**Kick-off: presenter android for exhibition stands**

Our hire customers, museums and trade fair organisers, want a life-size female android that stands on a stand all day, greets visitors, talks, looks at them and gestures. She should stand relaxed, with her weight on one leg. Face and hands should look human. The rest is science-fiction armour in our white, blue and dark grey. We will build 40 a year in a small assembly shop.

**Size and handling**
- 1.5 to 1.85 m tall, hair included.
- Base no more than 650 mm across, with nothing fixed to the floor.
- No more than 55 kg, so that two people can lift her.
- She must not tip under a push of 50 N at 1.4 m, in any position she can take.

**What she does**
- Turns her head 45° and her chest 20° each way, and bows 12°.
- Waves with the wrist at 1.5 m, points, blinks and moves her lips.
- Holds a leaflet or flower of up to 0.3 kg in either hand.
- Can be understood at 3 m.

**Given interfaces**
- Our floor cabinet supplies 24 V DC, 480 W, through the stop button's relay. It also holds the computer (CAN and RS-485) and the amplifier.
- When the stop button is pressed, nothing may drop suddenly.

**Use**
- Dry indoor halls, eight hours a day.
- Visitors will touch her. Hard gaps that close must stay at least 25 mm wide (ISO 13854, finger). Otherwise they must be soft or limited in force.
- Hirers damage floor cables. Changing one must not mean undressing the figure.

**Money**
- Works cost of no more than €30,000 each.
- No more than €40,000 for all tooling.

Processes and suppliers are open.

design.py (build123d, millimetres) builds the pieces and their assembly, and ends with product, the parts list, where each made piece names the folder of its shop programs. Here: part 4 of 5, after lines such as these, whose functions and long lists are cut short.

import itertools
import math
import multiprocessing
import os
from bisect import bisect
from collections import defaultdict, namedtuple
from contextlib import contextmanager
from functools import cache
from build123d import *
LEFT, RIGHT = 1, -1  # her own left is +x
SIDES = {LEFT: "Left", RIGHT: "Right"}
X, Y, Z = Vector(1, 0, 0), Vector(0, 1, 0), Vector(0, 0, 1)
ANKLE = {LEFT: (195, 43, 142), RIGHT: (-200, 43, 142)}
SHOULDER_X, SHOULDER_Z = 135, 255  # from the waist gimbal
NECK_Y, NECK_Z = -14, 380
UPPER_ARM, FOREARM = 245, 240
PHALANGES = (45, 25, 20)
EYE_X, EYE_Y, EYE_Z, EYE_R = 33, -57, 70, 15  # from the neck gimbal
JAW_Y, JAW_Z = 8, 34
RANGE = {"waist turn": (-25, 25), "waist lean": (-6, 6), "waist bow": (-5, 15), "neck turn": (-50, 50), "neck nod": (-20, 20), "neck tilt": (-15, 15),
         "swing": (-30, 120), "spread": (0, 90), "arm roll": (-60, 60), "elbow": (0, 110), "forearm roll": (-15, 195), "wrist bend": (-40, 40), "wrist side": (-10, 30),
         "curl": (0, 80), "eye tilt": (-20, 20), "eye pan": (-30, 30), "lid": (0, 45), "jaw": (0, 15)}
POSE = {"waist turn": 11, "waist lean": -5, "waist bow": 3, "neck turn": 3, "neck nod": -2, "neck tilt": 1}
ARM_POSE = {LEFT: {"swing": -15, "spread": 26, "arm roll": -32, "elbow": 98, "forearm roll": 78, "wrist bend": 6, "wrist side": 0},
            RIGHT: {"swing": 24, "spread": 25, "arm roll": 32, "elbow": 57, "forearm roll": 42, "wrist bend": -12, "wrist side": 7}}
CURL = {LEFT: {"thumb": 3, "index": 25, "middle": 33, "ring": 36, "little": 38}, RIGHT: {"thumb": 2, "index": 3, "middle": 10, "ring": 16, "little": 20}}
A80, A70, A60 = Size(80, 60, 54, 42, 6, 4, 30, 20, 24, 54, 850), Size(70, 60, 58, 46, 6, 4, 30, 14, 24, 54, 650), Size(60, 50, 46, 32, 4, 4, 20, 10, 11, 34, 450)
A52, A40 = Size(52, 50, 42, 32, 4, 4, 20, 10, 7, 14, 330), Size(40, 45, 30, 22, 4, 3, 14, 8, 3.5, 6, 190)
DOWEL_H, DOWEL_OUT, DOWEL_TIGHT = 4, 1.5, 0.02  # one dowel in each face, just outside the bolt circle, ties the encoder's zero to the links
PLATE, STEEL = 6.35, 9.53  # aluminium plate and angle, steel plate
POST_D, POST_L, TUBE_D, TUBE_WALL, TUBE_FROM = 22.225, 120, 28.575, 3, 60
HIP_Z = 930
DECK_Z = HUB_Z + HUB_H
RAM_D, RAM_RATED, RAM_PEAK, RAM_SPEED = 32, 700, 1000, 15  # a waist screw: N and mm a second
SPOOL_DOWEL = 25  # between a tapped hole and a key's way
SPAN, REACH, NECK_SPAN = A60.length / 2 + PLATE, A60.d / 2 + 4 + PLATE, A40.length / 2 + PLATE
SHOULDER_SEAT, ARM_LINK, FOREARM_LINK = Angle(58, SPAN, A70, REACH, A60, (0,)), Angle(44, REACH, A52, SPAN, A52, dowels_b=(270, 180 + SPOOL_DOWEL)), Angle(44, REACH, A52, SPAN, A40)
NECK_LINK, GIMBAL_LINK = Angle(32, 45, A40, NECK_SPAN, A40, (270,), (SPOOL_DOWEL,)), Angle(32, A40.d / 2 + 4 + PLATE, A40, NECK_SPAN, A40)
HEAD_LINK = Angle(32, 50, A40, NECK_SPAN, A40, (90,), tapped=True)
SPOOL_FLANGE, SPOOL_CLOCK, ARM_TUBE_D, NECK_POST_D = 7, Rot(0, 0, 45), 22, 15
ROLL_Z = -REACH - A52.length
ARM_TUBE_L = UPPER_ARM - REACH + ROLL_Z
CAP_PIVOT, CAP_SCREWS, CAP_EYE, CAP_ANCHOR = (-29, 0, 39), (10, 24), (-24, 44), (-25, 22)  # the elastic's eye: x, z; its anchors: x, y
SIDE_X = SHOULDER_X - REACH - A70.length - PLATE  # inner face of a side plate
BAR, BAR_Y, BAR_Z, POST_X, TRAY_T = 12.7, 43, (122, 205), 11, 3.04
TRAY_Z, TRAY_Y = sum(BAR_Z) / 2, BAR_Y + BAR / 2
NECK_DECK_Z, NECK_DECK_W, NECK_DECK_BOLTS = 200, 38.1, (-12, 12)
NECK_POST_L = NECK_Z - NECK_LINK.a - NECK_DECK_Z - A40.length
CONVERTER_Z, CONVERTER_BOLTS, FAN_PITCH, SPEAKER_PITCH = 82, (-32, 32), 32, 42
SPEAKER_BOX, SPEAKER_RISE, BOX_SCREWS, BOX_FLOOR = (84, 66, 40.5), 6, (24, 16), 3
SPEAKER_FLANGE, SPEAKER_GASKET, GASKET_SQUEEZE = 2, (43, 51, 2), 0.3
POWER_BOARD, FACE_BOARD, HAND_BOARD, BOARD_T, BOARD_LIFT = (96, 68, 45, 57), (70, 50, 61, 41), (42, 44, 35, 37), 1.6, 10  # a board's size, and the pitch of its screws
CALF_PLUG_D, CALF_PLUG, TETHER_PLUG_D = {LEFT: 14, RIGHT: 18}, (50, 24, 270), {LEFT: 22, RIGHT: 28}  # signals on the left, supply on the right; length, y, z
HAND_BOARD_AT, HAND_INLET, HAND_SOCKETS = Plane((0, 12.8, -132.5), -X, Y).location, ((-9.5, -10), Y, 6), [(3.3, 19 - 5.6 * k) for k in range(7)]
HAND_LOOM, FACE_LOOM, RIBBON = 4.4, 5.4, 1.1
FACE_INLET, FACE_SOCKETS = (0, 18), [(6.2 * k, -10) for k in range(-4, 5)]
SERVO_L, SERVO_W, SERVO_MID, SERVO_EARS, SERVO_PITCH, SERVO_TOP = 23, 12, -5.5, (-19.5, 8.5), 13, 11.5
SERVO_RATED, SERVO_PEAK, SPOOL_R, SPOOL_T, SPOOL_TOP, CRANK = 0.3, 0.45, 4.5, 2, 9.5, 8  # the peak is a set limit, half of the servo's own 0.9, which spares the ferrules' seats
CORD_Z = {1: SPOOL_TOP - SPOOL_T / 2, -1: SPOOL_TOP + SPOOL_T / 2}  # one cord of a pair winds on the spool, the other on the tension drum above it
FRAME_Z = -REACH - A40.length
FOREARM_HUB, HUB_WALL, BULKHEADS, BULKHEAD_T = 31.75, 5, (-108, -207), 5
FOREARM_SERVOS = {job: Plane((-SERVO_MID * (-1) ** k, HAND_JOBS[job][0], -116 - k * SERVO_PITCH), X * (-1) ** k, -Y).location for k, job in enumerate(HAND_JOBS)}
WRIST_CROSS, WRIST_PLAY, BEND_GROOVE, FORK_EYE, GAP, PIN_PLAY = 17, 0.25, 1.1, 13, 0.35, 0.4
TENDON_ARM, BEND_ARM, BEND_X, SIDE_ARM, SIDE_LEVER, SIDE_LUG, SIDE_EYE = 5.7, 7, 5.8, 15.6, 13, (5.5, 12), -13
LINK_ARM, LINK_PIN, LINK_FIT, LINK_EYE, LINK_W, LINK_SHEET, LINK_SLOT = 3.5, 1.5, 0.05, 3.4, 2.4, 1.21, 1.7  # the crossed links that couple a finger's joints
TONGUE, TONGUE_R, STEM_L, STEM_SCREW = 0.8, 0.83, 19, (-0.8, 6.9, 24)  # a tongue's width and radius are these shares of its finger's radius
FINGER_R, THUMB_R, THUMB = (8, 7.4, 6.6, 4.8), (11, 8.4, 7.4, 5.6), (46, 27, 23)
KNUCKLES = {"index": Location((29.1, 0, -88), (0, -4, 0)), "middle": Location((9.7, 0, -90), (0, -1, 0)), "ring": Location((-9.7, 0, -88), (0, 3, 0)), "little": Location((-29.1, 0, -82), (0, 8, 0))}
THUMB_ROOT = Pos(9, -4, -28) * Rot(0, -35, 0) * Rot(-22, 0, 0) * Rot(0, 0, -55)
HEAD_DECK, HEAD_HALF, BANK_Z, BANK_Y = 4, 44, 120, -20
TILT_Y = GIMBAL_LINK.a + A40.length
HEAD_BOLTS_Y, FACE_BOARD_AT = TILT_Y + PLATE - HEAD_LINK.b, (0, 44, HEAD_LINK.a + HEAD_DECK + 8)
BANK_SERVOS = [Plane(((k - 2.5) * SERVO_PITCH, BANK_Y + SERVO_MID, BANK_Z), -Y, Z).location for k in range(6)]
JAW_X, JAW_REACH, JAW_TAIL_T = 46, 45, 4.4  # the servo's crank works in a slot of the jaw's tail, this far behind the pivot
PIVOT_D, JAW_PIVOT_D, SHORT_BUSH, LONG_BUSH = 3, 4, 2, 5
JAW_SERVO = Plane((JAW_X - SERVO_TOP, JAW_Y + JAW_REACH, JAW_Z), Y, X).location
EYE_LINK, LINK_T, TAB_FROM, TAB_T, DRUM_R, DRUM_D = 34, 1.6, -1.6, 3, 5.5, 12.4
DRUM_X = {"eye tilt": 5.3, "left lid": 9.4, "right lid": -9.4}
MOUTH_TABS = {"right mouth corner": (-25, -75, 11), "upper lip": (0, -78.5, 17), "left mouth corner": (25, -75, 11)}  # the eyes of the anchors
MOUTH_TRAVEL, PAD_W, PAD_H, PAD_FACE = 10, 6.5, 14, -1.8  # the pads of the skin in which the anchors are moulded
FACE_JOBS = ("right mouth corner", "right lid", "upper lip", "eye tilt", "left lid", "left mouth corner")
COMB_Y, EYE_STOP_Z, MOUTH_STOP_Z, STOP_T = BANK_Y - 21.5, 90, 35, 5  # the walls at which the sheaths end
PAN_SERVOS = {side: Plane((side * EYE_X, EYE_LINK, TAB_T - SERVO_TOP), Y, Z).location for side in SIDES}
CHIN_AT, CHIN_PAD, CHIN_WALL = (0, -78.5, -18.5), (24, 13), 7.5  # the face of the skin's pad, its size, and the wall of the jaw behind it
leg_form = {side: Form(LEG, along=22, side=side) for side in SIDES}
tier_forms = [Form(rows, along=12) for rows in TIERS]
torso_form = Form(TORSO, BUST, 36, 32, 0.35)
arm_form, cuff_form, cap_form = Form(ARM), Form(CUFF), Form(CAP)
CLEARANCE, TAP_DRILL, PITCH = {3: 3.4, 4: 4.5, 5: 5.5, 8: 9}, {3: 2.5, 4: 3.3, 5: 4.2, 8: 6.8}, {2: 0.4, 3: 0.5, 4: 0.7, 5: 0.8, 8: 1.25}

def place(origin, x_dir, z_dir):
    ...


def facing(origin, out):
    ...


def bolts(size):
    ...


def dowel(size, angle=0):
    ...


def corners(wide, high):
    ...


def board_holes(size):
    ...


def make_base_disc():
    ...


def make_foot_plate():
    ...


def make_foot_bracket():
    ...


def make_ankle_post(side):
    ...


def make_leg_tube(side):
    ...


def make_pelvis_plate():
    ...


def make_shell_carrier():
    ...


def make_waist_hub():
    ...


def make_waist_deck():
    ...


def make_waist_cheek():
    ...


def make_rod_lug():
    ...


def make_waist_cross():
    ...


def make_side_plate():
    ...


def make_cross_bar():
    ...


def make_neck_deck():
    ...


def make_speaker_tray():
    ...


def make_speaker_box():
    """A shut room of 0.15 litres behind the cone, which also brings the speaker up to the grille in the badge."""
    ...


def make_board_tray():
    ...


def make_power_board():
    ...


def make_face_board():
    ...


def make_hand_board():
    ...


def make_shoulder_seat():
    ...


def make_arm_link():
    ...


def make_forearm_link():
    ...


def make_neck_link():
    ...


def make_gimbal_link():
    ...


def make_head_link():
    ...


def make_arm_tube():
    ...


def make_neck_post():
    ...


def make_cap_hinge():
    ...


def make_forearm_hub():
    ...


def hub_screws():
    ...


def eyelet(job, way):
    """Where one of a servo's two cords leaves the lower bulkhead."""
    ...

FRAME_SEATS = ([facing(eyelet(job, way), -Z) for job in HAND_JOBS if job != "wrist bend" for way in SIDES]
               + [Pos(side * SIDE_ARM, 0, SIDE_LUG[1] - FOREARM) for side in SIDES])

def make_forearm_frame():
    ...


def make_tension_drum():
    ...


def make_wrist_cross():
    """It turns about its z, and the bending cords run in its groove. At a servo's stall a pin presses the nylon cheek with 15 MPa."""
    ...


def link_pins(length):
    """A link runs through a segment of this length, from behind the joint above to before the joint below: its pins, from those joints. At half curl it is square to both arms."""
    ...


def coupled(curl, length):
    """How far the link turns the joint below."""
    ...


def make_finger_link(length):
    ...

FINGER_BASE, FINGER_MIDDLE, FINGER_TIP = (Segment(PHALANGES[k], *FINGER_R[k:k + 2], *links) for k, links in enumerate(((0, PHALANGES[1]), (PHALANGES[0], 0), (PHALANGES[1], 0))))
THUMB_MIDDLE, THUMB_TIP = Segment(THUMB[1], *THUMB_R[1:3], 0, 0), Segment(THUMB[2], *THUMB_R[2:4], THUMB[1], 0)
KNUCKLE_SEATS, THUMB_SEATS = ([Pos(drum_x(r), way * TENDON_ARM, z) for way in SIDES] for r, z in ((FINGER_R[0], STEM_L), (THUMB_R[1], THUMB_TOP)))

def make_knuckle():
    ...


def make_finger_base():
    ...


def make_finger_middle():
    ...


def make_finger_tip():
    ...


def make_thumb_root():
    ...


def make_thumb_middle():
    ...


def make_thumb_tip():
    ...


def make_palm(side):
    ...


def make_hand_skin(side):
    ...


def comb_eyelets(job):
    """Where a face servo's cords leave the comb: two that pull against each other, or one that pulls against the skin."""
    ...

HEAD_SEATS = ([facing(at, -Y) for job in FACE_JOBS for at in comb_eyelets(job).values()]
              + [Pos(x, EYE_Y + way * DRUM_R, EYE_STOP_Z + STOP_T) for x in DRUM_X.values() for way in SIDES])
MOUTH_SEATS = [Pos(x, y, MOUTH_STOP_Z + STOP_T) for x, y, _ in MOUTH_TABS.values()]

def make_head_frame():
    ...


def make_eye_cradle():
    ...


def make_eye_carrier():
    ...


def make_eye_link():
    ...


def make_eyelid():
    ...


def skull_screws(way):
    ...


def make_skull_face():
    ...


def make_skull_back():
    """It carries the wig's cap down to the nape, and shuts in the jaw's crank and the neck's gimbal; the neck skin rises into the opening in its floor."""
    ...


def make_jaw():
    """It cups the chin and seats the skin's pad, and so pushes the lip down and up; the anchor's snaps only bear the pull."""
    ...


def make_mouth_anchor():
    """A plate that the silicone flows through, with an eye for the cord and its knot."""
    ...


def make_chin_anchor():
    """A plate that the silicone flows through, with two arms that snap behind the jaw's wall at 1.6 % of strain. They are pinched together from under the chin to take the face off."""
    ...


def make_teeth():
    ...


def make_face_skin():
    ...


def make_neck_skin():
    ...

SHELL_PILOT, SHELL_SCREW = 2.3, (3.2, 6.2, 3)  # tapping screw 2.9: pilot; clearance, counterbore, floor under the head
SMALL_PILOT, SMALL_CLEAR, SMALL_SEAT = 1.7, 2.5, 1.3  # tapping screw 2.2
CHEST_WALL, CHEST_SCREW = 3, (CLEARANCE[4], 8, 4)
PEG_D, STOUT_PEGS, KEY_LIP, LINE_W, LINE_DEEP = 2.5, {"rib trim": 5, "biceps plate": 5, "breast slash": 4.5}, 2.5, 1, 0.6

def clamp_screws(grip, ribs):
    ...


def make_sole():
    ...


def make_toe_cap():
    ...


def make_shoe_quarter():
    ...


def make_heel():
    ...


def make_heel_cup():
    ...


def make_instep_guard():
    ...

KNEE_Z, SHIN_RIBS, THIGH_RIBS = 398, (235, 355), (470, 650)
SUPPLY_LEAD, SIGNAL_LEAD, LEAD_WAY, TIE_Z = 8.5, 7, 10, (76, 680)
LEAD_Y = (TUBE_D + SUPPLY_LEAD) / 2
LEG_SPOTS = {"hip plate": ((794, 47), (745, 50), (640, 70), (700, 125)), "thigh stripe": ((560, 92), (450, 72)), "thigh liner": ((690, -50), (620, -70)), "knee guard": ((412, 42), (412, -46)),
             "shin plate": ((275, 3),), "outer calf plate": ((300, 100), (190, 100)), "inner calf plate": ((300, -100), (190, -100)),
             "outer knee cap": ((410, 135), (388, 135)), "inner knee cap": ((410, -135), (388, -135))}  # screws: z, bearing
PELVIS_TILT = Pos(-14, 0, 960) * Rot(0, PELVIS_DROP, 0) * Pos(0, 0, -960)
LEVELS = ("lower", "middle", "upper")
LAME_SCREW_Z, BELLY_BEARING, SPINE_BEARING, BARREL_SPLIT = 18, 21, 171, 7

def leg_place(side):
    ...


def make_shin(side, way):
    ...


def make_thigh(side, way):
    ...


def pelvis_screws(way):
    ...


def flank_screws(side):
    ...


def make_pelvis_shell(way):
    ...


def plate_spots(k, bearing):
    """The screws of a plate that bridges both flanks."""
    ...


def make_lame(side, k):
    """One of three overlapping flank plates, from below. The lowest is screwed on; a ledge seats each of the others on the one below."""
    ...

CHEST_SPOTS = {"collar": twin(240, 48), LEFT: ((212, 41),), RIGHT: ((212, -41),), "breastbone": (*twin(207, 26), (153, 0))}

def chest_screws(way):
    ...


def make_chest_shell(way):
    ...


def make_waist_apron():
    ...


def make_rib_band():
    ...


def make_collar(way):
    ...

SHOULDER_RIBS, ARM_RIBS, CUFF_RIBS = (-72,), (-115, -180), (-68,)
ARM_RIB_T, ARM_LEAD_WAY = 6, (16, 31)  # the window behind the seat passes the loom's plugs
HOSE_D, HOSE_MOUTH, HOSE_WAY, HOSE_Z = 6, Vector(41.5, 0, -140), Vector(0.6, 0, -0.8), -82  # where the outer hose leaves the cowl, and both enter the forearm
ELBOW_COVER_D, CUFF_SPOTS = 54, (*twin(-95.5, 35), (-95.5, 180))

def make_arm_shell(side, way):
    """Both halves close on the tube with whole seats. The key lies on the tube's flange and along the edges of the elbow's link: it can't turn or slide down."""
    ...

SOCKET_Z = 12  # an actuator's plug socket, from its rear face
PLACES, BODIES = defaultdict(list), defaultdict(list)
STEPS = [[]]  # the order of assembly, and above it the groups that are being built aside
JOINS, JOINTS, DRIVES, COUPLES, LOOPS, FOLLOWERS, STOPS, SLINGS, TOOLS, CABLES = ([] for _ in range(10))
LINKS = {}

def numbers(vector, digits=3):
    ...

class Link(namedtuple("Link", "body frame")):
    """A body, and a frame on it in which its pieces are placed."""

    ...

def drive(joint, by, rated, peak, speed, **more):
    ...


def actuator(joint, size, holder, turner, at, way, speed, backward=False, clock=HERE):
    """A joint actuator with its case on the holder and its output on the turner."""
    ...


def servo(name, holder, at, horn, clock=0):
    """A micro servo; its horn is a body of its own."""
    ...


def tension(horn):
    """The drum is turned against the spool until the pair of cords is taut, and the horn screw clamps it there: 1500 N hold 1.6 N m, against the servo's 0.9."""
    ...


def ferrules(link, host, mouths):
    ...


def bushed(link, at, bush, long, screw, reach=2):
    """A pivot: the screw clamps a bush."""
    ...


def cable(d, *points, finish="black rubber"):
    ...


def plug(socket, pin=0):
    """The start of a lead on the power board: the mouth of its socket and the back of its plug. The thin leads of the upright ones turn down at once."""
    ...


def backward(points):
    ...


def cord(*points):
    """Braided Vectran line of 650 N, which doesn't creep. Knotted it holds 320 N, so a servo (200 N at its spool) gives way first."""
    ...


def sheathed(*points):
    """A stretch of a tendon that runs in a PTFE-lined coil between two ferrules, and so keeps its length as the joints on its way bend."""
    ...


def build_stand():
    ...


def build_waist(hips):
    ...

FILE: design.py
def build_trays(chest):
    fore, aft = (chest.at(place((0, way * TRAY_Y, TRAY_Z), X * -way, Y * way)) for way in (-1, 1))
    with fore.group("speaker tray", Z):
        fore.put("Speaker tray")
        fore.put("Speaker box", Pos(0, 0, TRAY_T))
        fore.screws("ISO4762 M3x6", [Pos(x, y, TRAY_T + BOX_FLOOR) for x, y in corners(*BOX_SCREWS)], reach=SPEAKER_BOX[2])
        mouth = fore.at(Pos(0, SPEAKER_RISE, TRAY_T + SPEAKER_BOX[2]))
        speaker = mouth.put("Speaker")
        mouth.screws("TAPPING 2.9x9.5", [Pos(x, y, SPEAKER_FLANGE) for x, y in corners(SPEAKER_PITCH, SPEAKER_PITCH)])
        mouth.put("Speaker gasket", Pos(0, 0, SPEAKER_FLANGE), glue=[speaker])
    with aft.group("board tray", Z):
        aft.put("Board tray")
        aft.put("Fan", place((0, 0, 0), X, -Z), -Z)
        aft.screws("ISO4762 M3x14", [facing((x, y, -10), -Z) for x, y in corners(FAN_PITCH, FAN_PITCH)])
        aft.bring([aft.own("Board spacer", Pos(x, y, TRAY_T)) for x, y in board_holes(POWER_BOARD)], Z)
        aft.put("Power board", Pos(0, 0, TRAY_T + BOARD_LIFT))
        aft.screws("ISO4762 M3x16", [Pos(x, y, TRAY_T + BOARD_LIFT + BOARD_T) for x, y in board_holes(POWER_BOARD)])
    for tray in (fore, aft):
        tray.screws("ISO4762 M3x12", [Pos(0, z - TRAY_Z, TRAY_T) for z in BAR_Z])
    LINKS["power board"] = aft.at(Pos(0, 0, TRAY_T + BOARD_LIFT + BOARD_T))


def turn(side, link, joint, body, axis):
    name = SIDES[side].lower()
    return link.hinge(f"{name} {joint}", f"{name} {body}", axis, ARM_POSE[side][joint], RANGE[joint])


def build_arm(side):
    name, out = SIDES[side].lower(), X * side
    seat = LINKS[f"{name} shoulder"]
    seat.put("Shoulder seat", place(Y * SPAN - out * REACH, -Y, out), out)
    seat.flange(A70, place(out * -REACH, Y, out))
    yoke = turn(side, seat, "spread", "yoke", Y * -side)
    actuator(f"{name} spread", A60, seat, yoke, place(Y * A60.length / 2, -out, -Y), -Y, 90, clock=Rot(0, 0, 90 * side))
    seat.flange(A60, place(Y * A60.length / 2, X, Y))
    upper = turn(side, yoke, "arm roll", "upper arm", Z * side)
    with yoke.group(f"{name} arm", -Y, 120):
        yoke.put("Arm link", place((0, -SPAN, -REACH), Z, Y))
        case = actuator(f"{name} arm roll", A52, yoke, upper, place(Z * -REACH, X, -Z), -Z, 120, clock=place((0, 0, 0), out, Z) * SPOOL_CLOCK)
        yoke.flange(A52, Pos(0, 0, -REACH))
        build_elbow(side, upper)
    yoke.flange(A60, place(Y * -A60.length / 2, X, -Y))
    dress_shoulder(side, seat, yoke, case)


def build_elbow(side, upper):
    name, out = SIDES[side].lower(), X * side
    top = upper.at(place(Z * ROLL_Z, out, -Z))
    tube = top.put("Arm tube")
    top.put("Dowel 3x10", Pos(*dowel(A52, SPOOL_DOWEL), ARM_TUBE_L + DOWEL_H - 10), press=[tube])
    upper.flange(A52, place(Z * ROLL_Z, X, -Z) * SPOOL_CLOCK, SPOOL_FLANGE, ARM_TUBE_L)
    joint = upper.at(Pos(0, 0, -UPPER_ARM))
    outer = joint.put("Arm link", place(out * SPAN + Z * REACH, -Z, -out), -Z)
    joint.flange(A52, place(Z * REACH, X, -Z))
    cuff = turn(side, joint, "elbow", "cuff", -X)
    actuator(f"{name} elbow", A52, joint, cuff, place(out * A52.length / 2, Z, -out), -out, 120, clock=Rot(0, 0, 180))
    joint.flange(A52, place(out * A52.length / 2, Z, out))
    shells = close(upper, f"{SIDES[side]} upper arm", tube, ARM_TUBE_D, ARM_RIBS)
    upper.put("Biceps plate", way=-Y, glue=shells[:1])
    upper.put("Elbow pad", way=Y, glue=shells[1:])
    forearm = turn(side, cuff, "forearm roll", "forearm", Z * -side)
    with cuff.group(f"{name} cuff", -out):
        inner = cuff.put("Forearm link", place(out * -SPAN - Z * REACH, Z, out))
        case = actuator(f"{name} forearm roll", A40, cuff, forearm, place(Z * -REACH, -out, -Z), -Z, 120, clock=place((0, 0, 0), -out, Z))
        cuff.flange(A40, Pos(0, 0, -REACH))
    cuff.flange(A52, place(out * -A52.length / 2, Z, -out))
    joint.put("Elbow cover", place(out * SPAN, Z, out), out, glue=[outer])
    cuff.put("Elbow cover", place(out * -SPAN, Z, -out), -out, glue=[inner])
    forearm.put("Forearm hub", place(Z * FRAME_Z, X, -Z), -Z)
    forearm.flange(A40, place(Z * FRAME_Z, X, -Z), STEEL)
    with forearm.group(f"{name} forearm", -Z):
        frame = forearm.put("Forearm frame")
        ferrules(forearm, frame, FRAME_SEATS)
    forearm.screws("ISO7380 M4x12", hub_screws())
    servos = {job: servo(f"{name} {job} servo", forearm, at, "Servo spool") for job, at in FOREARM_SERVOS.items()}
    for _, horn in servos.values():
        tension(horn)
    board = forearm.at(HAND_BOARD_AT)
    board.put("Hand board", travel=30)
    board.screws("TAPPING 2.2x6.5", [Pos(x, y, BOARD_T) for x, y in board_holes(HAND_BOARD)])
    shells = close(cuff, "Forearm", case, A40.d, CUFF_RIBS, ([Y * -16, (0, -30, -20)], [Y * 45]))
    cuff.put("Forearm pad", way=Y, travel=20, glue=shells[1:])
    cuff.put(f"{SIDES[side]} cuff", way=-Z, travel=160)
    cuff.screws("TAPPING 2.2x6.5", [cuff_form.spot(*spot) for spot in CUFF_SPOTS], SMALL_SEAT)
    wrist = forearm.at(Pos(0, 0, -FOREARM))
    cross = turn(side, wrist, "wrist bend", "wrist", -X)
    hand = turn(side, cross, "wrist side", "hand", Y * side)
    palm = build_hand(side, wrist, cross, hand, servos)
    glove = hand.put(f"{SIDES[side]} hand skin", way=-Z, travel=340, press=[frame, palm])  # once the cords are set, it is rolled on and tucked under the cuff
    SLINGS.append([glove, forearm.body, hand.body])


def mirrored(at, side):
    """A place on the left hand, or its twin on the right."""
    plane = Plane(at)
    origin, x_dir, z_dir = (Vector(side * v.X, v.Y, v.Z) for v in (plane.origin, plane.x_dir * side, plane.z_dir))
    return place(origin, x_dir, z_dir)


def pull(joint, pair, lever, speed=120):
    """A servo's spool works a joint through a pair of cords."""
    COUPLES.append({"follows": f"{joint} servo", "drive": joint, "ratio": round(lever / SPOOL_R, 2), "cable": True})
    drive(joint, pair, SERVO_RATED * lever / SPOOL_R, SERVO_PEAK * lever / SPOOL_R, speed)


def build_finger(side, digit, link, holder, segments):
    """Pins the segments on. The cords turn the first, and a crossed link makes each further joint turn as far as the one before it."""
    joint, curl, rod_above = f"{SIDES[side].lower()} {digit}", CURL[side][digit], None
    for k, (piece, segment, rod_piece) in enumerate(segments):
        before, link = link, link.hinge(joint + ("", " second joint", " third joint")[k], f"{joint} {k + 1}", -X, curl, None if k else RANGE["curl"])
        below, coupler = link.at(Pos(0, 0, -segment.length)), None
        if rod_piece:
            upper, lower = link_pins(segment.length)
            curl = coupled(curl, segment.length)
            along = below.at(Rot(-curl, 0, 0)).point(lower) - before.point(upper)
            coupler = Link(before.body, place(before.point(upper), along, before.point(X) - before.point())).hinge(f"{joint} link {k + 1}", f"{joint} link {k + 1}", Z)
            coupler.put(rod_piece, Pos(0, 0, -LINK_SHEET / 2), X, 12)
            before.put("Link pin 1.5x5", facing(upper - X * 2.5, X), X, 10, press=[holder])
        heel, holder = holder, link.put(piece, way=(0, -0.14, -1) if rod_piece else -Z, travel=segment.length + 15)  # it slides on along its link
        if not k:
            STOPS.append({"joint": joint, "at": -CURL[side][digit], "between": [holder, heel]})
        pin, long = ("Finger pin", 12) if k else ("Knuckle pin", 16)
        link.put(pin, facing(X * -long / 2, X), X, long + 4, press=[holder])
        if rod_above:
            at, long = link_pins(segment.before)[1], 12 if segment.r0 > 7 else 10
            link.put(f"Link pin 1.5x{long}", facing(at - X * long / 2, X), X, long + 4, press=[holder])
            LOOPS.append({"between": [rod_above.body, link.body], "at": numbers(link.point(at)), "axis": link.way(X)})
        link, rod_above = below, coupler


FINGER_PIECES = (("Finger base", FINGER_BASE, "Long finger link"), ("Finger middle", FINGER_MIDDLE, "Short finger link"), ("Finger tip", FINGER_TIP, None))
THUMB_PIECES = (("Thumb middle", THUMB_MIDDLE, "Thumb link"), ("Thumb tip", THUMB_TIP, None))


def build_hand(side, wrist, cross, hand, servos):
    name, forearm = SIDES[side].lower(), LINKS[wrist.body]

    def off_the_spool(job, way):
        horn, at = servos[job][1], eyelet(job, way)
        return horn.via((way * SPOOL_R, 0, CORD_Z[way]), Y * -Plane(FOREARM_SERVOS[job]).x_dir.X), forearm.via(at + Z * BULKHEAD_T, -Z), forearm.via(at, -Z)

    def finger(digit, at, piece, seats, drop, segments, **joins):
        root = hand.at(mirrored(at, side))
        first = root.at(Pos(0, 0, -drop))
        with root.group(f"{name} {digit} finger", -Z, 60):
            holder = root.put(piece, **joins)
            ferrules(root, holder, seats)
            build_finger(side, digit, first, holder, segments)
        pull(f"{name} {digit}", servos[digit][0], TENDON_ARM)
        for way, seat in zip(SIDES, seats):
            *bare, start = off_the_spool(digit, way)
            past_the_thumb = [hand.via((-side * 8, 2 * way, -20), -Z), hand.via((-side * 4, 2 + way, -43), (side * 0.3, 0, -1)), root.at(seat).via((0, -2 * way, 12), (0, way, -6))] * (digit != "thumb")
            bowden = sheathed(start, wrist.via((-side * 9, -12, 16), (-side * 0.2, 0, -1)), cross.via((-side * 11.5, -10.5, 0), -Z), hand.via((-side * 9, -3, -13), (side, 1, -2)), *past_the_thumb, root.at(seat).via((0, 0, 0), -Z))
            drum, knot = LINKS[f"{name} {digit} 1"], 20 - 90 * way
            wrap = (first, drum.at(Rot((CURL[side][digit] + knot) / 2, 0, 0)), drum.at(Rot(knot, 0, 0)))
            cord(*bare, *bowden, *(on.via((seat.position.X, way * TENDON_ARM, 0), -Z) for on in wrap))
        return root

    cross.put("Wrist cross", place(X * -WRIST_CROSS / 2, -Z, X), -Z)
    for way in (X, -X):
        cross.put("Wrist pin", facing(way * WRIST_CROSS / 2, way), way, 30)
    with hand.group(f"{name} hand", -Z):
        palm = hand.put(f"{SIDES[side]} palm")
        for digit, at in KNUCKLES.items():
            finger(digit, at, "Knuckle", KNUCKLE_SEATS, 0, FINGER_PIECES).screws("TAPPING 2.2x9.5", [facing(STEM_SCREW, Y)])
        finger("thumb", THUMB_ROOT, "Thumb root", THUMB_SEATS, THUMB[0], THUMB_PIECES, glue=[palm])
    for way in (Y, -Y):
        cross.put("Wrist pin", facing(way * WRIST_CROSS / 2, way), way, 30)
    pull(f"{name} wrist bend", servos["wrist bend"][0], BEND_ARM)
    pull(f"{name} wrist side", servos["wrist side"][0], SIDE_LEVER)  # the least lever: it is 15.6 with the hand straight
    for way in SIDES:
        drum = [cross.at(Rot(way * angle, 0, 0)).via((BEND_X, way * BEND_ARM, 0), -Z) for angle in (14 + 14 * way, -40, -90)]
        cord(*off_the_spool("wrist bend", way), *drum)
        *bare, start = off_the_spool("wrist side", way)
        cord(*bare, *sheathed(start, wrist.via((way * SIDE_ARM, 0, SIDE_LUG[1]), -Z)), wrist.via((way * SIDE_ARM, 0, SIDE_LUG[0]), -Z), hand.via((way * SIDE_ARM, 0, SIDE_EYE + 2.6), -Z))
    TOOLS.append({"on": palm, "at": numbers(hand.point((0, -15, -55))), "payload_kg": 0.3})
    return palm


def build_neck(chest):
    neck, foot, half = LINKS["neck"], -NECK_LINK.a - NECK_POST_L, A40.length / 2
    post = neck.put("Neck post", Pos(0, 0, foot))
    neck.put("Dowel 2x10", Pos(*dowel(A40, SPOOL_DOWEL), DOWEL_H - 10 - NECK_LINK.a), press=[post])
    neck.flange(A40, Pos(0, 0, foot) * SPOOL_CLOCK, SPOOL_FLANGE, NECK_POST_L)
    neck.put("Neck link", place((-NECK_SPAN, 0, -NECK_LINK.a), Z, X))
    neck.flange(A40, Pos(0, 0, -NECK_LINK.a))
    gimbal = neck.hinge("neck nod", "neck gimbal", X, POSE["neck nod"], RANGE["neck nod"])
    actuator("neck nod", A40, neck, gimbal, place(X * -half, Y, X), X, 60)
    neck.flange(A40, place(X * -half, Y, -X))
    chest.put("Neck skin", travel=200)
    head = gimbal.hinge("neck tilt", "head", Y, POSE["neck tilt"], RANGE["neck tilt"])
    with gimbal.group("neck gimbal", X):
        gimbal.put("Gimbal link", place((NECK_SPAN, GIMBAL_LINK.a, 0), -Y, -X))
        actuator("neck tilt", A40, head, gimbal, place(Y * TILT_Y, X, -Y), Y, 60, backward=True)
        gimbal.flange(A40, place(Y * GIMBAL_LINK.a, X, -Y))
    gimbal.flange(A40, place(X * half, Y, X))
    head.put("Head link", place((0, TILT_Y + PLATE, HEAD_LINK.a), -Z, -Y), Y)
    head.flange(A40, place(Y * TILT_Y, X, Y))
    return head


def build_eyes(head, frame, bank):
    centre = head.at(Pos(0, EYE_Y, EYE_Z))
    cradle = centre.hinge("eye tilt", "eye cradle", X, 0, RANGE["eye tilt"])
    with cradle.group("eyes", (0, -1, -0.5)):
        cradle.put("Eye cradle")
        pans = {side: servo(f"{name.lower()} eye servo", cradle, PAN_SERVOS[side], "Servo crank") for side, name in SIDES.items()}
    moved = {"eye tilt": cradle}
    for side, name in SIDES.items():
        joint = f"{name.lower()} lid"
        lid = centre.at(Pos(side * 12, 0, 0)).hinge(joint, joint, X, 0, RANGE["lid"]).at(Pos(-side * 12, 0, 0))
        lid.put(f"{name} eyelid", Pos(side * EYE_X, 0, 0), -Y, 40)
        moved[joint] = lid
    centre.put("Eye shaft", facing(X * -16, X), X, press=[frame])
    for side, (pair, horn) in pans.items():
        name, socket = SIDES[side].lower(), cradle.at(Pos(side * EYE_X, 0, 0))
        eye = socket.hinge(f"{name} eye pan", f"{name} eye", Z, 0, RANGE["eye pan"])
        carrier = eye.put("Eye carrier", way=[Y * -5.8, Z * -30])
        bushed(socket, Pos(0, 0, TAB_FROM - 0.2), "Long pivot bush", LONG_BUSH, "TAPPING 2.2x9.5", 15)
        link = eye.at(Pos(-CRANK, 0, TAB_T + 0.2)).hinge(f"{name} eye link", f"{name} eye link", Z)
        link.put("Eye link", travel=20)
        bushed(eye, Pos(-CRANK, 0, TAB_T), "Short pivot bush", SHORT_BUSH, "TAPPING 2.2x6.5", 12)
        bushed(horn, Pos(0, CRANK, SERVO_TOP), "Short pivot bush", SHORT_BUSH, "ISO4762 M2x5")
        LOOPS.append({"between": [link.body, horn.body], "at": numbers(link.point((0, EYE_LINK, 1))), "axis": link.way(Z)})
        drive(f"{name} eye pan", pair, SERVO_RATED, SERVO_PEAK, 300)
        unit = [eye.own(piece) for piece in ("Eyeball", "Iris", "Pupil")]
        eye.bring(unit, -Z, 35)
        JOINS.append([unit[0], carrier, "glue"])
    for joint, link in moved.items():
        (pair, horn), x = bank[joint], DRUM_X[joint]
        pull(joint, pair, DRUM_R, 300 if joint == "eye tilt" else 400)
        tension(horn)
        for way in SIDES:
            bowden = sheathed(head.via(comb_eyelets(joint)[way], -Y), head.via((x, EYE_Y + way * DRUM_R, EYE_STOP_Z + STOP_T), -Z))
            cord(horn.via((0, way * SPOOL_R, CORD_Z[way]), X), *bowden, link.via((x, way * DRUM_R, 0), -Z), link.via((x, 0, -DRUM_R), Y * -way))


def build_jaw(head):
    """Crank and slot gear the servo down 6.6 to 1 at half opening and 9.2 to 1 at the ends: 2.0 to 2.8 N m, against the skin's 1.2 to 2.3."""
    jaw = head.at(Pos(0, JAW_Y, JAW_Z)).hinge("jaw", "jaw", X, 0, RANGE["jaw"]).at(Pos(0, -JAW_Y, -JAW_Z))
    half, ratio = math.radians(RANGE["jaw"][1] / 2), (JAW_REACH + CRANK) / CRANK
    pair, horn = servo("jaw servo", head, JAW_SERVO, "Servo crank", -90 - math.degrees(half + math.asin(JAW_REACH * math.sin(half) / CRANK)))
    drive("jaw", pair, SERVO_RATED * ratio, SERVO_PEAK * ratio, 60)
    jaw.put("Jaw", way=(0, -1, -0.4), travel=160)
    for side in SIDES:
        bushed(head, facing((side * (JAW_X - GAP), JAW_Y, JAW_Z), X * side), "Jaw bush", LONG_BUSH, "TAPPING 2.9x13", 10)
    bushed(horn, Pos(0, CRANK, SERVO_TOP), "Long pivot bush", LONG_BUSH, "ISO4762 M2x8")
    LOOPS.append({"between": [jaw.body, horn.body], "type": "slot", "at": numbers(horn.point((0, CRANK, SERVO_TOP + LONG_BUSH / 2))), "axis": horn.way(Z), "along": jaw.way((0, math.cos(half), -math.sin(half)))})
    return jaw


def build_head(head):
    frame = head.put("Head frame")
    ferrules(head, frame, HEAD_SEATS)
    head.flange(A40, Pos(0, HEAD_BOLTS_Y, HEAD_LINK.a), HEAD_DECK)
    head.put("Face board", Pos(FACE_BOARD_AT))
    head.screws("TAPPING 2.9x9.5", [Pos(FACE_BOARD_AT) * Pos(x, y, BOARD_T) for x, y in board_holes(FACE_BOARD)])
    bank = {job: servo(f"{job} servo", head, at, "Servo spool") for job, at in zip(FACE_JOBS, BANK_SERVOS)}
    for job, (x, y, z) in MOUTH_TABS.items():
        next(joint for joint in JOINTS if joint["name"] == f"{job} servo")["range"] = [0, round(math.degrees(MOUTH_TRAVEL / SPOOL_R))]
        drive(f"{job} servo", bank[job][0], SERVO_RATED, SERVO_PEAK, 400)
        past_the_eyes = [head.via((1.8 * x, -50, 112), (x / 80, 0, -1)), head.via((2.1 * x, -48, 66), -Z)] if x else [head.via((0, -70, 98), -Z)]
        bowden = sheathed(head.via(comb_eyelets(job)[1], -Y), *past_the_eyes, head.via((x, y, MOUTH_STOP_Z + STOP_T), -Z))
        cord(bank[job][1].via((0, SPOOL_R, CORD_Z[1]), X), *bowden, head.via((x, y, z - 1), -Z))
        bank[job][1].screws("ISO7380 M3x6", [Pos(0, 0, SPOOL_TOP)])
    build_eyes(head, frame, bank)
    jaw = build_jaw(head)
    with head.group("skull face", -Y, 120):
        skull = head.put("Skull face")
        head.put("Teeth", way=Y, glue=[skull])
        ferrules(head, skull, MOUTH_SEATS)
    back = head.put("Skull back", way=Y, travel=120)
    head.screws("TAPPING 2.9x9.5", skull_screws(-1) + skull_screws(1), SHELL_SCREW[2])
    with head.group("face", -Y, 120):
        head.bring(anchors := [*(head.own("Mouth anchor", Pos(at)) for at in MOUTH_TABS.values()), jaw.own("Chin anchor", Pos(CHIN_AT))], -Y)
        mask = head.put("Face skin", way=-Y, travel=100, overmould=anchors, press=[skull])  # its barbed studs are buttoned into the skull
    JOINS.append([anchors[-1], "Jaw-1", "snap"])
    SLINGS.append([mask, head.body, jaw.body])  # it is fast to skull and jaw, and the cheeks stretch between them
    for name in SIDES.values():
        head.put(f"{name} lashes", way=-Y, glue=[mask])  # silicone adhesive
    return back


def dress_leg(side):
    name, ground = SIDES[side], LINKS["stand"]
    shoe, leg, out = ground.at(Pos(ANKLE[side][0], 0, 0)), ground.at(leg_place(side)), X * side
    sole, tube = f"Sole-{list(SIDES).index(side) + 1}", f"{name} leg tube-1"
    for z in TIE_Z:
        tie = leg.own("Cable tie", place(Z * z, X * side, Z * side))
        STEPS[-1].append({"put": [tie], "in_place": "tied"})
        JOINS.append([tie, tube, "clamp"])
    leg.put("Signal calf plug" if side == LEFT else "Calf plug", Pos(0, *CALF_PLUG[1:]), Y)
    close(leg, f"{name} shin", tube, TUBE_D, SHIN_RIBS)
    close(leg, f"{name} thigh", tube, TUBE_D, THIGH_RIBS)
    toe = shoe.put("Toe cap", way=[Z * (KEY_LIP + 0.5), (0, -80, 40)], glue=[sole])
    quarters = [shoe.put(f"{SIDES[way]} shoe quarter", way=X * way, glue=[sole]) for way in SIDES]
    shoe.put("Heel", way=Y, glue=quarters)
    shoe.put("Heel cup", way=Y, glue=quarters)
    shoe.put("Instep guard", way=-Y, glue=quarters)
    shoe.put("Toe bar", way=-Y, glue=[toe])
    for way, quarter in zip(SIDES, quarters):
        shoe.put(f"{SIDES[way]} ankle cap", way=X * way, glue=[quarter])
    for piece, way in (("hip plate", out), ("thigh stripe", out), ("thigh liner", -out), ("outer calf plate", out), ("inner calf plate", -out), ("shin plate", -Y), ("knee guard", -Y),
                       ("outer knee cap", out), ("inner knee cap", -out)):
        leg.put(f"{name} {piece}", way=way, travel=40)
        leg.screws("TAPPING 2.2x6.5", [leg_form[side].spot(*spot) for spot in LEG_SPOTS[piece]], SMALL_SEAT)
    for piece, way, under in (("hip ring", out, "hip plate"), ("hip inset", out, "hip ring"), ("thigh wedge", -Y, "thigh front"),
                              ("thigh rail", out, "thigh stripe"), ("thigh latch", out, "hip plate"), ("tendon strip", Y, "shin back")):
        leg.put(f"{name} {piece}", way=way, travel=40, glue=[f"{name} {under}-1"])


def close(link, piece, tube, grip, ribs, ways=(-Y, Y)):
    halves = [link.put(f"{piece} {half}", way=way, clamp=[tube]) for half, way in zip(("front", "back"), ways)]
    link.screws("TAPPING 2.9x13", clamp_screws(grip, ribs))
    return halves


def dress_trunk(hips):
    pelvis = hips.at(PELVIS_TILT)
    belly, seat = (pelvis.put(f"Pelvis {half}", way=Y * way, travel=150) for half, way in (("front", -1), ("back", 1)))
    pelvis.screws("TAPPING 2.9x13", pelvis_screws(-1) + pelvis_screws(1), SHELL_SCREW[2])
    pelvis.put("Gusset", way=Y, travel=160, glue=[seat])
    shield, *_ = (pelvis.put(piece, way=-Y, glue=[belly]) for piece in ("Belly shield", "Cod plate", "Left belt latch", "Right belt latch"))
    belt = pelvis.put("Belt plate", way=-Y, glue=[shield])
    pelvis.put("Belt inlay", way=-Y, glue=[belt])
    lames = {side: [] for side in SIDES}
    for level in LEVELS:
        for side, name in SIDES.items():
            lames[side].append(pelvis.put(f"{name} {level} lame", way=X * side, travel=120, glue=lames[side][-1:]))
    pelvis.screws("TAPPING 2.9x13", flank_screws(LEFT) + flank_screws(RIGHT), SHELL_SCREW[2])
    for k, (level, *flanks) in enumerate(zip(LEVELS, *lames.values())):
        plate = pelvis.put(f"{level.title()} belly plate", way=-Y)
        pelvis.put(f"{level.title()} spine plate", way=Y)
        pelvis.screws("TAPPING 2.2x6.5", [tier_forms[k].spot(*spot) for bearing in (BELLY_BEARING, SPINE_BEARING) for spot in plate_spots(k, bearing)], SMALL_SEAT)
        if level != "middle":
            pelvis.put(f"{level.title()} belly inlay", way=-Y, glue=[plate])
        for (side, name), flank in zip(SIDES.items(), flanks):
            pelvis.put(f"{name} {level} flank clip", way=X * side, travel=20, glue=[flank])


def dress_chest(chest):
    with chest.group("chest front", -Y, 110):
        breast = chest.put("Chest front", press=["Neck skin-1"])  # skin, band and apron are buttoned in
        chest.put("Rib band", way=Y, travel=120, press=[breast])
    with chest.group("chest back", Y, 110):
        back = chest.put("Chest back", press=["Neck skin-1"])
        chest.put("Waist apron", way=-Y, travel=100, press=[back])
    chest.screws("ISO4762 M4x16", chest_screws(-1) + chest_screws(1), CHEST_SCREW[2])
    chest.put("Collar back", way=Y, glue=[back])
    for piece, spots in zip(("Collar front", "Left breast wing", "Right breast wing", "Breastbone"), CHEST_SPOTS.values()):
        plate = chest.put(piece, way=-Y, glue=[breast] * (piece != "Breastbone"))  # the breastbone is the lid over the shell's screws
        chest.screws("TAPPING 2.2x6.5", [torso_form.spot(*spot) for spot in spots], SMALL_SEAT)
    chest.put("Badge", way=-Y, glue=[plate])
    for side, name in SIDES.items():
        chest.put(f"{name} breast stud", way=-Y, glue=[breast])
        for trim in ("breast slash", "rib trim"):
            chest.put(f"{name} {trim}", way=X * side, travel=15, glue=[breast])


def dress_shoulder(side, seat, yoke, case):
    name = SIDES[side]
    shells = close(yoke, f"{name} shoulder", case, A52.d, SHOULDER_RIBS)
    yoke.put(f"{name} shoulder plate", way=-Y, travel=20, glue=shells[:1])
    top = seat.at(place((0, 0, 0), X * side, Z))
    hinge = top.put("Cap hinge")
    seat.screws("ISO4762 M3x10", [Pos(side * (PLATE / 2 - REACH), SPAN - at, SHOULDER_SEAT.width / 2 + 5) for at in CAP_SCREWS])
    joint = f"{name.lower()} cap"
    flap = top.at(Pos(CAP_PIVOT)).hinge(joint, joint, -Y, 0, (0, 36))
    cap = flap.put("Shoulder cap", Pos(CAP_PIVOT).inverse())
    flap.put("Cap pin", facing(Y * -10, Y), -Y, 60, glue=[cap])
    first, last = (top.via((CAP_ANCHOR[0], way * CAP_ANCHOR[1], SHOULDER_SEAT.width / 2 + 5), Z * way) for way in SIDES)
    cable(2, first, *(flap.at(Pos(CAP_PIVOT).inverse()).via((CAP_EYE[0], way * 10, CAP_EYE[1]), -Y) for way in SIDES), last)  # elastic cord at 5 N, which holds the cap on a raised arm
    FOLLOWERS.append({"joint": joint, "between": [cap, shells[0]], "toward": -1})
    STOPS.append({"joint": joint, "at": 0, "between": [cap, hinge]})


def build():
    hips = build_stand()
    chest = build_waist(hips)
    head = build_neck(chest)
    skull = build_head(head)
    for side in SIDES:
        dress_leg(side)
    dress_trunk(hips)
    dress_chest(chest)
    for side in SIDES:
        build_arm(side)
    head.put("Wig", travel=260, glue=[skull])  # self-adhesive hook-and-loop strips, so it peels off
    wire()


# The floor box, with earthed mains supply, fuse, computer, amplifier and stop relay, is a cabinet of its own: the tethers end at their plugs.
# Right tether: 24 V 20 A on 2.5 mm2 for all drives, through the stop button's relay. Left tether: CAN, RS-485 and sound.
# Each tether parts at a plug in the calf, so that a trodden tail is changed with only the shin open.
# Power board, 24 V: a fused branch for the waist (its actuator and both screws, 8 A), each arm (five actuators, 8 A), the neck (three, 5 A) and the servo supply (15 A);
# the end resistor of the CAN bus and the bias of RS-485; sockets for fan (0.5 A) and speaker. Each actuator has its own driver and encoder, and stops at a set current when it meets a hand.
# No actuator has a brake: without supply its driver shorts the motor, and the arm sinks slowly.
# A limb's loom carries 24 V, CAN, 7.4 V and RS-485 in a braided sleeve, with power cores of 0.75 mm2 in PTFE, a spliced branch and a keyed plug for each actuator.
# The servo supply gives 7.4 V, 25 A lasting and 50 A peak, to 23 servos of 0.6 A rated and 1.8 A peak: 14 A and 41 A in all. The floor computer is the only master of their bus.
# Power board, 7.4 V, through plug-in blade fuses: 15 A for each hand board (seven servos, 12.6 A peak, on two cores and two contacts of 6.5 A each way),
# and 20 A for the face board (nine, 16.2 A peak, on three each way). There each servo has a keyed socket of 2 A, behind a resettable fuse that holds 1.1 A for good and trips at 2.2.
# Each servo is held to half its peak torque, so all 23 draw 20.7 A at most instead of 41 A, and a stalled one drops to its rated current after a second.
def wire():
    ground, hips, waist, chest = (LINKS[name] for name in ("stand", "hips", "waist", "chest"))
    floor = {LEFT: [((-315, 490, TETHER_PLUG_D[LEFT] / 2), (0.6, -1, 0)), ((-170, 365, 8), (1, -0.2, 0)), ((70, 365, 25), (1, -0.2, 0)), ((185, 225, 18), (0.3, -1, 0))],
             RIGHT: [((-342, 472, TETHER_PLUG_D[RIGHT] / 2), (0.6, -1, 0)), ((-240, 345, 8), (1, -0.9, 0)), ((-170, 240, 19), (0, -1, 0.1))]}
    for (side, run), lead, socket in zip(floor.items(), (SIGNAL_LEAD, SUPPLY_LEAD), ("signals", "supply")):
        leg, x, lane = ground.at(leg_place(side)), ANKLE[side][0], side * (A80.bore - 3.4 - lead) / 2
        ground.put("Signal tether plug" if side == LEFT else "Tether plug", facing(run[0][0], -Vector(run[0][1])))
        cable(15, *(ground.via(*at) for at in run), ground.via((x, 130, 124), (0, -0.5, 1)), leg.via((0, 34, 30), (0, -1, 1)))
        long, y, z = CALF_PLUG
        cable(lead, leg.via((0, 34, 30), (0, -1, 1)), *(leg.via((0, LEAD_Y, high), Z) for high in (62, SHIN_RIBS[0])), leg.via((0, y, z), Z))
        to_board = [chest.via((8, 44, 66), (-0.2, 0.7, 1)), chest.via((0, 72, 116), (0, 0.3, 1))] if side == LEFT else [chest.via((-20, 46, 68), (-0.4, 0.7, 1))]
        cable(lead, leg.via((0, y, z + long), Z), *(leg.via((0, LEAD_Y, high), Z) for high in (SHIN_RIBS[1], 650, 690)), hips.via((side * 45, 34, 885), (-side, -0.3, 0.5)), hips.via((lane, 0, HIP_Z), Z),
              waist.via((lane, 0, DECK_Z), Z), waist.via((side * 21, 24, -10), Z), chest.via((side * 12, 22, 32), (0, 0.3, 1)), *to_board, *backward(plug(socket)))
        screw = LINKS[f"{SIDES[side].lower()} waist screw"]
        cable(4, *plug(f"{SIDES[side].lower()} waist"), chest.via((side * 76, 54, 138), (side * 0.2, -1, -1)), chest.via((side * 78, 26, 106), (0, -1, -1)),
              chest.via((side * 66, 6, 80), (-side * 0.6, 0, -1)), screw.via((0, -RAM_D / 2, 96), (0, 1, -0.6)))
        wire_arm(side, chest)
    cable(4, LINKS["left waist screw"].via((0, -RAM_D / 2, 30), -Y), waist.via((62, -22, -38), (0.3, 0, -1)), hips.via((68, 12, 1030), (-0.2, 1, -1)), hips.via((58, 38, 975), (-0.5, 1, -0.5)),
          hips.via((20, 62, 955), -X), hips.via((0, A80.d / 2 - 4, HIP_Z + STEEL + SOCKET_Z), -Y))
    for pole, finish in ((1, "red plastic"), (-1, "black plastic")):
        lane, x = chest.at(Pos(0, 0, -2 * pole)), SIDE_X - 9 + 2 * pole
        cable(3, *plug("servo supply", 2 * pole), lane.via((76, 48, 186), -Y), lane.via((62, -6, 176), (-1, -1, -0.3)), lane.via((SIDE_X + 3, -17, 164), (-1, 0, -0.7)),
              chest.via((x, -13, CONVERTER_Z + 27), -Z), finish=finish)
        cable(3.6, *plug("servo rail", -3.6 * pole), chest.via((x + 9, 50, 80), (-0.4, -1, -1)), chest.via((x, 20, CONVERTER_Z - 14), -Y), finish=finish)
        to_speaker = [((0, y - TRAY_Y, TRAY_Z), -Y) for y in (6, -25)]
        for socket, x, ends in (("fan", 20, [((10, TRAY_Y - 7, TRAY_Z - 20), Z)]), ("speaker", -20, to_speaker)):
            lane = chest.at(Pos(0.7 * pole, 0, 0))
            cable(1.2, *plug(socket, -0.7 * pole), lane.via((x, 72, 124), (0, -0.5, -1)), lane.via((x, 50, 106), -Y), lane.via((x, 28, 122), Z), *(lane.via(*end) for end in ends), finish=finish)
    wire_head(chest)

def wire_arm(side, chest):
    seat, yoke, upper, cuff, forearm = (LINKS[f"{SIDES[side].lower()} {body}"] for body in ("shoulder", "yoke", "upper arm", "cuff", "forearm"))
    out, socket, roll, board = X * side, side * (SIDE_X + PLATE + SOCKET_Z), -REACH - SOCKET_Z, plug(f"{SIDES[side].lower()} arm")
    behind, cowl, splice = ARM_LEAD_WAY[0] + 4, upper.at(place((0, 0, 0), out, Z)), yoke.via((0, 29.5, -90), (0, -0.1, -1))
    cable(4, *board, chest.via((side * 72, 52, 174), (-side * 0.3, -1, 0.3)), chest.via((socket, 16, 194), (0, -1, 0.8)), chest.via((socket, 0, SHOULDER_Z - A70.d / 2 + 4), Z))  # to the swing actuator
    cable(4, *board, chest.via((side * 72, 56, 190), (-side * 0.3, -0.2, 1)), chest.via((side * 30, 56, 222), (-side, -0.2, 0.5)), chest.via((side * 10, 16, SHOULDER_Z), -Y), chest.via((side * SIDE_X, 0, SHOULDER_Z), out),
          seat.via(out * (1 - REACH), out), seat.via((-side * 28.5, 7, 16), (side * 0.5, 0.4, 1)), seat.via((-side * 4, A60.length / 2 - SOCKET_Z, A60.d / 2 + 2), out))  # through its bore, which passes a plug, to the spread actuator
    cable(7, *board, chest.via((side * 80, 48, 176), (0, -1, 0.6)), chest.via((side * 86, 28, 208), (side * 0.7, 0, 1)), chest.via((side * 106, 38, 216), (side * 0.7, 1, 0)),
          yoke.via((-side * 15, 90, roll - 10), (side, -0.5, -0.5)), yoke.via((0, 40, roll), -Y), yoke.via((0, A52.d / 2 - 4, roll), -Y))  # armpit loop, to the roll actuator
    cable(HOSE_D, yoke.via((0, A52.d / 2 + 8, roll), (0, -0.6, -1)), yoke.via((0, A52.d / 2 + 3.6, SHOULDER_RIBS[0]), -Z), splice,
          upper.via((side * 4, behind + 6, ARM_RIBS[0]), (side * 0.5, -0.4, -1)), upper.via((side * 22, 6, -127), (side, -0.7, -0.3)), cowl.via(HOSE_MOUTH, HOSE_WAY), upper.via((side * 80, 0, -228), (side * 0.2, -0.2, -1)),
          cuff.via((side * 62, 0, HOSE_Z + 12), (-side, 0, -1)), cuff.via((side * 33, 0, HOSE_Z), -out))  # outer hose: 7.4 V and RS-485 for the hand
    tee = upper.via((side * 6, 26, REACH - UPPER_ARM), -Z)
    cable(4, splice, *(upper.via((-side * 4, y, z), -Z) for y, z in zip((behind, behind + 5), ARM_RIBS)), tee, upper.via((side * (A52.length / 2 - SOCKET_Z), A52.d / 2 + 1, 3 - UPPER_ARM), (0, -0.3, -1)))  # to the elbow actuator
    rim, mouth = upper.via((-side * 32, 27, 12 - UPPER_ARM), -out), cuff.via((0, -34, HOSE_Z), (side * 0.5, 1, 0))
    cable(4, tee, upper.via((-side * 12, 26.5, 13 - UPPER_ARM), -out), rim)
    cable(HOSE_D, rim, cuff.via((-side * 52, 56, -30), (0, 0.2, -1)), cuff.via((-side * 48, 14, HOSE_Z + 4), (0, -1, -0.3)), cuff.via((-side * 28, -42, HOSE_Z), (side, -0.7, 0)), mouth)  # inner hose, clear of the elbow's crook
    cable(4, mouth, cuff.via((side * 25, -6, -78), Y), cuff.via((side * 14, 22, -78), (-side, 0.5, 0)), cuff.via((-side * 2, 27, CUFF_RIBS[0]), Z), cuff.via((0, A40.d / 2 - 2, roll), -Y))  # to the forearm's roll actuator
    hub, (x, y) = forearm.at(HAND_BOARD_AT * Pos(0, 0, BOARD_T)), HAND_INLET[0]
    cable(HAND_LOOM, cuff.via((side * 33, 0, HOSE_Z), (-side, 0.8, 0)), cuff.via((side * 14, 26, -80), (-side, 0.3, 0.3)), cuff.via((side * 2.6, 25, CUFF_RIBS[0]), Z), cuff.via((side * 19, 18, -56), (side, -1, 0.6)),
          cuff.via((side * 25.5, 4.5, -38), Z), cuff.via((side * 15, 0, -28.5), -out), cuff.via((0, 0, -REACH), -Z), forearm.via((0, 0, FRAME_Z - 6), -Z),
          forearm.via((1, 16.3, BULKHEADS[0]), (0.3, 0.7, -1)), hub.via((x, y + 18, 4), -Y), hub.via((x, y + 10, 4), -Y))  # its crimped contacts pass the bore, and then latch into their plug
    for k, (at, (x, y)) in enumerate(zip(FOREARM_SERVOS.values(), HAND_SOCKETS)):
        end, edge = (hub.frame.inverse() * forearm.frame * at * Pos(-13, 0, -16)).position + Z * RIBBON / 2, HAND_BOARD[0] / 2
        if end.Y > -HAND_BOARD[1] / 2:  # from under the board, round its edge
            way = [(end, Z), ((edge - 9, end.Y, -3.5), X), ((edge - 2, y - 9, -3.5), X), ((edge + 2, y - 8, 0), Z), ((x + 7, y - 1, 10.5), (-1, 0.3, 0.5))]
        else:
            way = [(end - Y * 3, Y + Z * 2), ((x + 2 * (k - 4.5), -HAND_BOARD[1] / 2 + 1, 3 + k), (0, 1, 0.7)), ((x, y - 3.3, 11), Y)]
        cable(RIBBON, *(hub.via(*point) for point in way), hub.via((x, y, 7.5), -Z))


def wire_head(chest):
    neck, head = LINKS["neck"], LINKS["head"]
    face = head.at(Pos(FACE_BOARD_AT))
    up_the_back = [*plug("neck"), chest.via((-70, 60, 206), Z), chest.via((-34, 58, 226), X)]
    cable(4, *up_the_back, chest.via((0, 34, 222), (0, -1, -0.3)), chest.via((0, NECK_Y + A40.d / 2 - 4, NECK_DECK_Z + SOCKET_Z), -Y))  # 24 V and CAN, from actuator to actuator
    cable(4, chest.via((0, NECK_Y - A40.d / 2 + 4, NECK_DECK_Z + SOCKET_Z), (0, -1, 0.3)), chest.via((0, NECK_Y - 32, 240), Z), neck.via((22, -24, -92), Z), neck.via((-6, -26, -46), Z),
          neck.via((SOCKET_Z - A40.length / 2, 0, 1 - A40.d / 2), (0, 1, 0.8)))
    cable(4, neck.via((SOCKET_Z - A40.length / 2, 0, A40.d / 2 - 4), Z), head.via((-16, 16, 39), Y), head.via((-26, 44, 26), (-0.3, 1, -0.6)), head.via((1 - A40.d / 2, TILT_Y - SOCKET_Z, 0), (1, 0, -0.5)))
    cable(FACE_LOOM, *up_the_back, chest.via((10, 24, 244), (0.5, -1, 1)), neck.via((21, -4, -96), (0, -0.5, 1)), neck.via((8, -27, -46), (-0.2, -0.2, 1)),  # 7.4 V and RS-485, beside the neck post
          neck.via((4, -31, 2), Z), head.via((2, -14, 32), (0, 1, 0.5)), head.via((0, 9, HEAD_LINK.a + 4), Z), face.via((0, -8, 28), Y), face.via((*FACE_INLET, 9), -Z))
    ends = [head.at(at) for at in BANK_SERVOS] + [LINKS["eye cradle"].at(at) for at in PAN_SERVOS.values()]
    for k, end in enumerate(ends):
        cable(2, face.via((*FACE_SOCKETS[k], 6), Z), *([end.via((SERVO_MID, 0, -16), Z)] if k < 6 else [head.via((5 * k - 26, 14, 92), -Y), end.via((6, 0, 5), -X)]))
    cable(2, face.via((*FACE_SOCKETS[-1], 6), Z), head.via((4, 9, HEAD_LINK.a + 4), -Z), head.at(JAW_SERVO).via((SERVO_MID, 0, -16), Z))


def ahead(make, *choices):
    """Starts on a sculpted piece, in each of its hands and halves, on a spare core. The function that it gives back waits for them."""
    if not hasattr(os, "fork"):
        return make
    fetch, send = multiprocessing.Pipe(False)

    def work():
        os.nice(10)
        send.send({case: make(*case) for case in itertools.product(*choices)})

    multiprocessing.get_context("fork").Process(target=work, daemon=True).start()
    send.close()
    pieces = cache(fetch.recv)
    return lambda *case: pieces()[case]


def copies(name, piece):
    return [at * piece for at in PLACES[name]]


# ---------------------------------------------------------------- materials, finishes and bought units
MILD_STEEL, STAINLESS, ALUMINIUM = "mild steel S235", "stainless steel 304", "aluminium 6061-T6"
WHITE, BLUE, GREY, COPPER, BLACK = "#e9e7e1 paint", "#232a7c paint", "#393a40 paint", "#9a6e52 paint", "#2b2c30 paint"
FLESH, FLESH_COAT, NYLON, BONE, ANODISED = "#dcae92 plastic", "#dcae92 paint", "black plastic", "white plastic", "black anodised aluminium"
EYE = "acrylic doll eye 30 across, slotted back"
RAM = f"electric linear actuator 24 V 60 W, self-locking lead screw, {RAM_RATED} N, {RAM_SPEED} mm/s, stroke 50, with rod ends, encoder and CAN driver"
SERVO = "micro bus servo 23 x 12, steel gears, 7.4 V, 0.9 N m, settable torque limit, 300 deg, with spool and crank horn"


def all_made(material, finish, *names):
    return {name: {"folder": name.lower().replace(" ", "_"), "material": material, "finish": finish} for name in names}


def bought(name, material, finish, grams, **more):
    return {"bought": name, "material": material, "finish": finish, "grams": grams, **more}


def threads(points, d, z0, z1):
    return [{"male": False, "d": d, "pitch": PITCH[d], "from": [x, y, z0], "to": [x, y, z1]} for x, y in points]


def actuator_part(size, share, z0, z1):
    name = f"hollow joint actuator {size.d} x {size.length}, 24 V, brushless motor, strain wave 100 to 1, {size.rated} N m, crossed roller bearing, dowelled flanges, absolute encoder, CAN driver"
    return bought(name, "aluminium", ANODISED, round(share * size.grams), threads=threads(bolts(size), size.thread, z0, z1))


def arm(side, **angles):
    """An arm's joints at these angles from hanging."""
    return {f"{SIDES[side].lower()} {joint}": angles.get(joint.replace(" ", "_"), drawn) - drawn for joint, drawn in ARM_POSE[side].items()}


def look(turn, nod, tilt, pan, eye_tilt, jaw):
    return {"neck turn": turn, "neck nod": nod, "neck tilt": tilt, "left eye pan": pan, "right eye pan": pan, "eye tilt": eye_tilt, "jaw": jaw}


def lids(angle):
    return {"left lid": angle, "right lid": angle}


GREET = arm(RIGHT, swing=60, spread=35, arm_roll=5, elbow=80, forearm_roll=170, wrist_bend=-17, wrist_side=11) | look(-12, 0, 2, -12, -4, 8) | {"waist turn": -14, "waist lean": 3}
WAVE = arm(RIGHT, swing=60, spread=35, arm_roll=25, elbow=70, forearm_roll=170, wrist_bend=-10, wrist_side=3) | lids(40) | {"jaw": 0}
POINT = (arm(LEFT, swing=45, spread=66, arm_roll=40, elbow=35, forearm_roll=60, wrist_bend=1, wrist_side=3) | arm(RIGHT, swing=5, arm_roll=-10, elbow=85, forearm_roll=85)
         | look(22, 2, -2, 18, 0, 8) | lids(0) | {"waist turn": 10, "waist lean": 6, "left mouth corner servo": 100, "right mouth corner servo": 100})
BOW = arm(LEFT, swing=20, arm_roll=25, elbow=55, forearm_roll=35) | arm(RIGHT) | look(0, 6, 0, 0, 8, 0) | {"waist turn": 0, "waist lean": 5, "waist bow": 8}
SHOW = [{"move": move, "seconds": seconds} for move, seconds in ((GREET, 1.5), (WAVE, 0.5), (POINT, 2), (BOW, 1.5), (dict.fromkeys(GREET | WAVE | POINT | BOW, 0), 1.5))]


if __name__ == "__main__":
    make_face_skin, make_skull_face, make_neck_skin, make_forearm_frame = map(ahead, (make_face_skin, make_skull_face, make_neck_skin, make_forearm_frame))
    make_palm, make_chest_shell, make_collar, make_pelvis_shell = (ahead(make, SIDES) for make in (make_palm, make_chest_shell, make_collar, make_pelvis_shell))
    make_shin, make_thigh, make_arm_shell = (ahead(make, SIDES, SIDES) for make in (make_shin, make_thigh, make_arm_shell))
    make_lame, make_hand_skin = ahead(make_lame, SIDES, range(len(LEVELS))), ahead(make_hand_skin, SIDES)
    make_rib_band, make_waist_apron = ahead(make_rib_band), ahead(make_waist_apron)
    build()
    assembly = Compound(children=[
        *copies("Base disc", make_base_disc()),  # Base disc
        *copies("Foot plate", make_foot_plate()),  # Foot plate
        *copies("Foot bracket", make_foot_bracket()),  # Foot bracket
        *copies("Left ankle post", make_ankle_post(LEFT)),  # Left ankle post
        *copies("Left leg tube", make_leg_tube(LEFT)),  # Left leg tube
        *copies("Right ankle post", make_ankle_post(RIGHT)),  # Right ankle post
        *copies("Right leg tube", make_leg_tube(RIGHT)),  # Right leg tube
        *copies("Pelvis plate", make_pelvis_plate()),  # Pelvis plate
        *copies("Shell carrier", make_shell_carrier()),  # Shell carrier
        *copies("Waist hub", make_waist_hub()),  # Waist hub
        *copies("Waist deck", make_waist_deck()),  # Waist deck
        *copies("Waist cheek", make_waist_cheek()),  # Waist cheek
        *copies("Rod lug", make_rod_lug()),  # Rod lug
        *copies("Waist cross", make_waist_cross()),  # Waist cross
        *copies("Side plate", make_side_plate()),  # Side plate
        *copies("Cross bar", make_cross_bar()),  # Cross bar
        *copies("Neck deck", make_neck_deck()),  # Neck deck
        *copies("Forearm hub", make_forearm_hub()),  # Forearm hub
        *copies("Speaker tray", make_speaker_tray()),  # Speaker tray
        *copies("Speaker box", make_speaker_box()),  # Speaker box
        *copies("Board tray", make_board_tray()),  # Board tray
        *copies("Power board", make_power_board()),  # Power board
        *copies("Face board", make_face_board()),  # Face board
        *copies("Hand board", make_hand_board()),  # Hand board
        *copies("Shoulder seat", make_shoulder_seat()),  # Shoulder seat
        *copies("Arm link", make_arm_link()),  # Arm link
        *copies("Forearm link", make_forearm_link()),  # Forearm link
        *copies("Neck link", make_neck_link()),  # Neck link
        *copies("Gimbal link", make_gimbal_link()),  # Gimbal link
        *copies("Head link", make_head_link()),  # Head link
        *copies("Arm tube", make_arm_tube()),  # Arm tube
        *copies("Neck post", make_neck_post()),  # Neck post
        *copies("Cap hinge", make_cap_hinge()),  # Cap hinge
        *copies("Head frame", make_head_frame()),  # Head frame
        *copies("Eye cradle", make_eye_cradle()),  # Eye cradle
        *copies("Eye carrier", make_eye_carrier()),  # Eye carrier
        *copies("Eye link", make_eye_link()),  # Eye link
        *copies("Wrist cross", make_wrist_cross()),  # Wrist cross
        *copies("Knuckle", make_knuckle()),  # Knuckle
        *copies("Finger base", make_finger_base()),  # Finger base
        *copies("Finger middle", make_finger_middle()),  # Finger middle
        *copies("Finger tip", make_finger_tip()),  # Finger tip
        *copies("Thumb root", make_thumb_root()),  # Thumb root
        *copies("Thumb middle", make_thumb_middle()),  # Thumb middle
        *copies("Thumb tip", make_thumb_tip()),  # Thumb tip
        *copies("Long finger link", make_finger_link(PHALANGES[0])),  # Long finger link
        *copies("Short finger link", make_finger_link(PHALANGES[1])),  # Short finger link
        *copies("Thumb link", make_finger_link(THUMB[1])),  # Thumb link
        *copies("Tension drum", make_tension_drum()),  # Tension drum
        *copies("Left eyelid", make_eyelid(LEFT)),  # Left eyelid
        *copies("Right eyelid", make_eyelid(RIGHT)),  # Right eyelid
        *copies("Skull back", make_skull_back()),  # Skull back
        *copies("Teeth", make_teeth()),  # Teeth
        *copies("Jaw", make_jaw()),  # Jaw
        *copies("Mouth anchor", make_mouth_anchor()),  # Mouth anchor
        *copies("Chin anchor", make_chin_anchor()),  # Chin anchor
        *copies("Sole", make_sole()),  # Sole
        *copies("Heel cup", make_heel_cup()),  # Heel cup
        *copies("Toe cap", make_toe_cap()),  # Toe cap
        *copies("Heel", make_heel()),  # Heel
        *copies("Left shoe quarter", make_shoe_quarter(LEFT)),  # Left shoe quarter
        *copies("Right shoe quarter", make_shoe_quarter(RIGHT)),  # Right shoe quarter
        *copies("Instep guard", make_instep_guard()),  # Instep guard
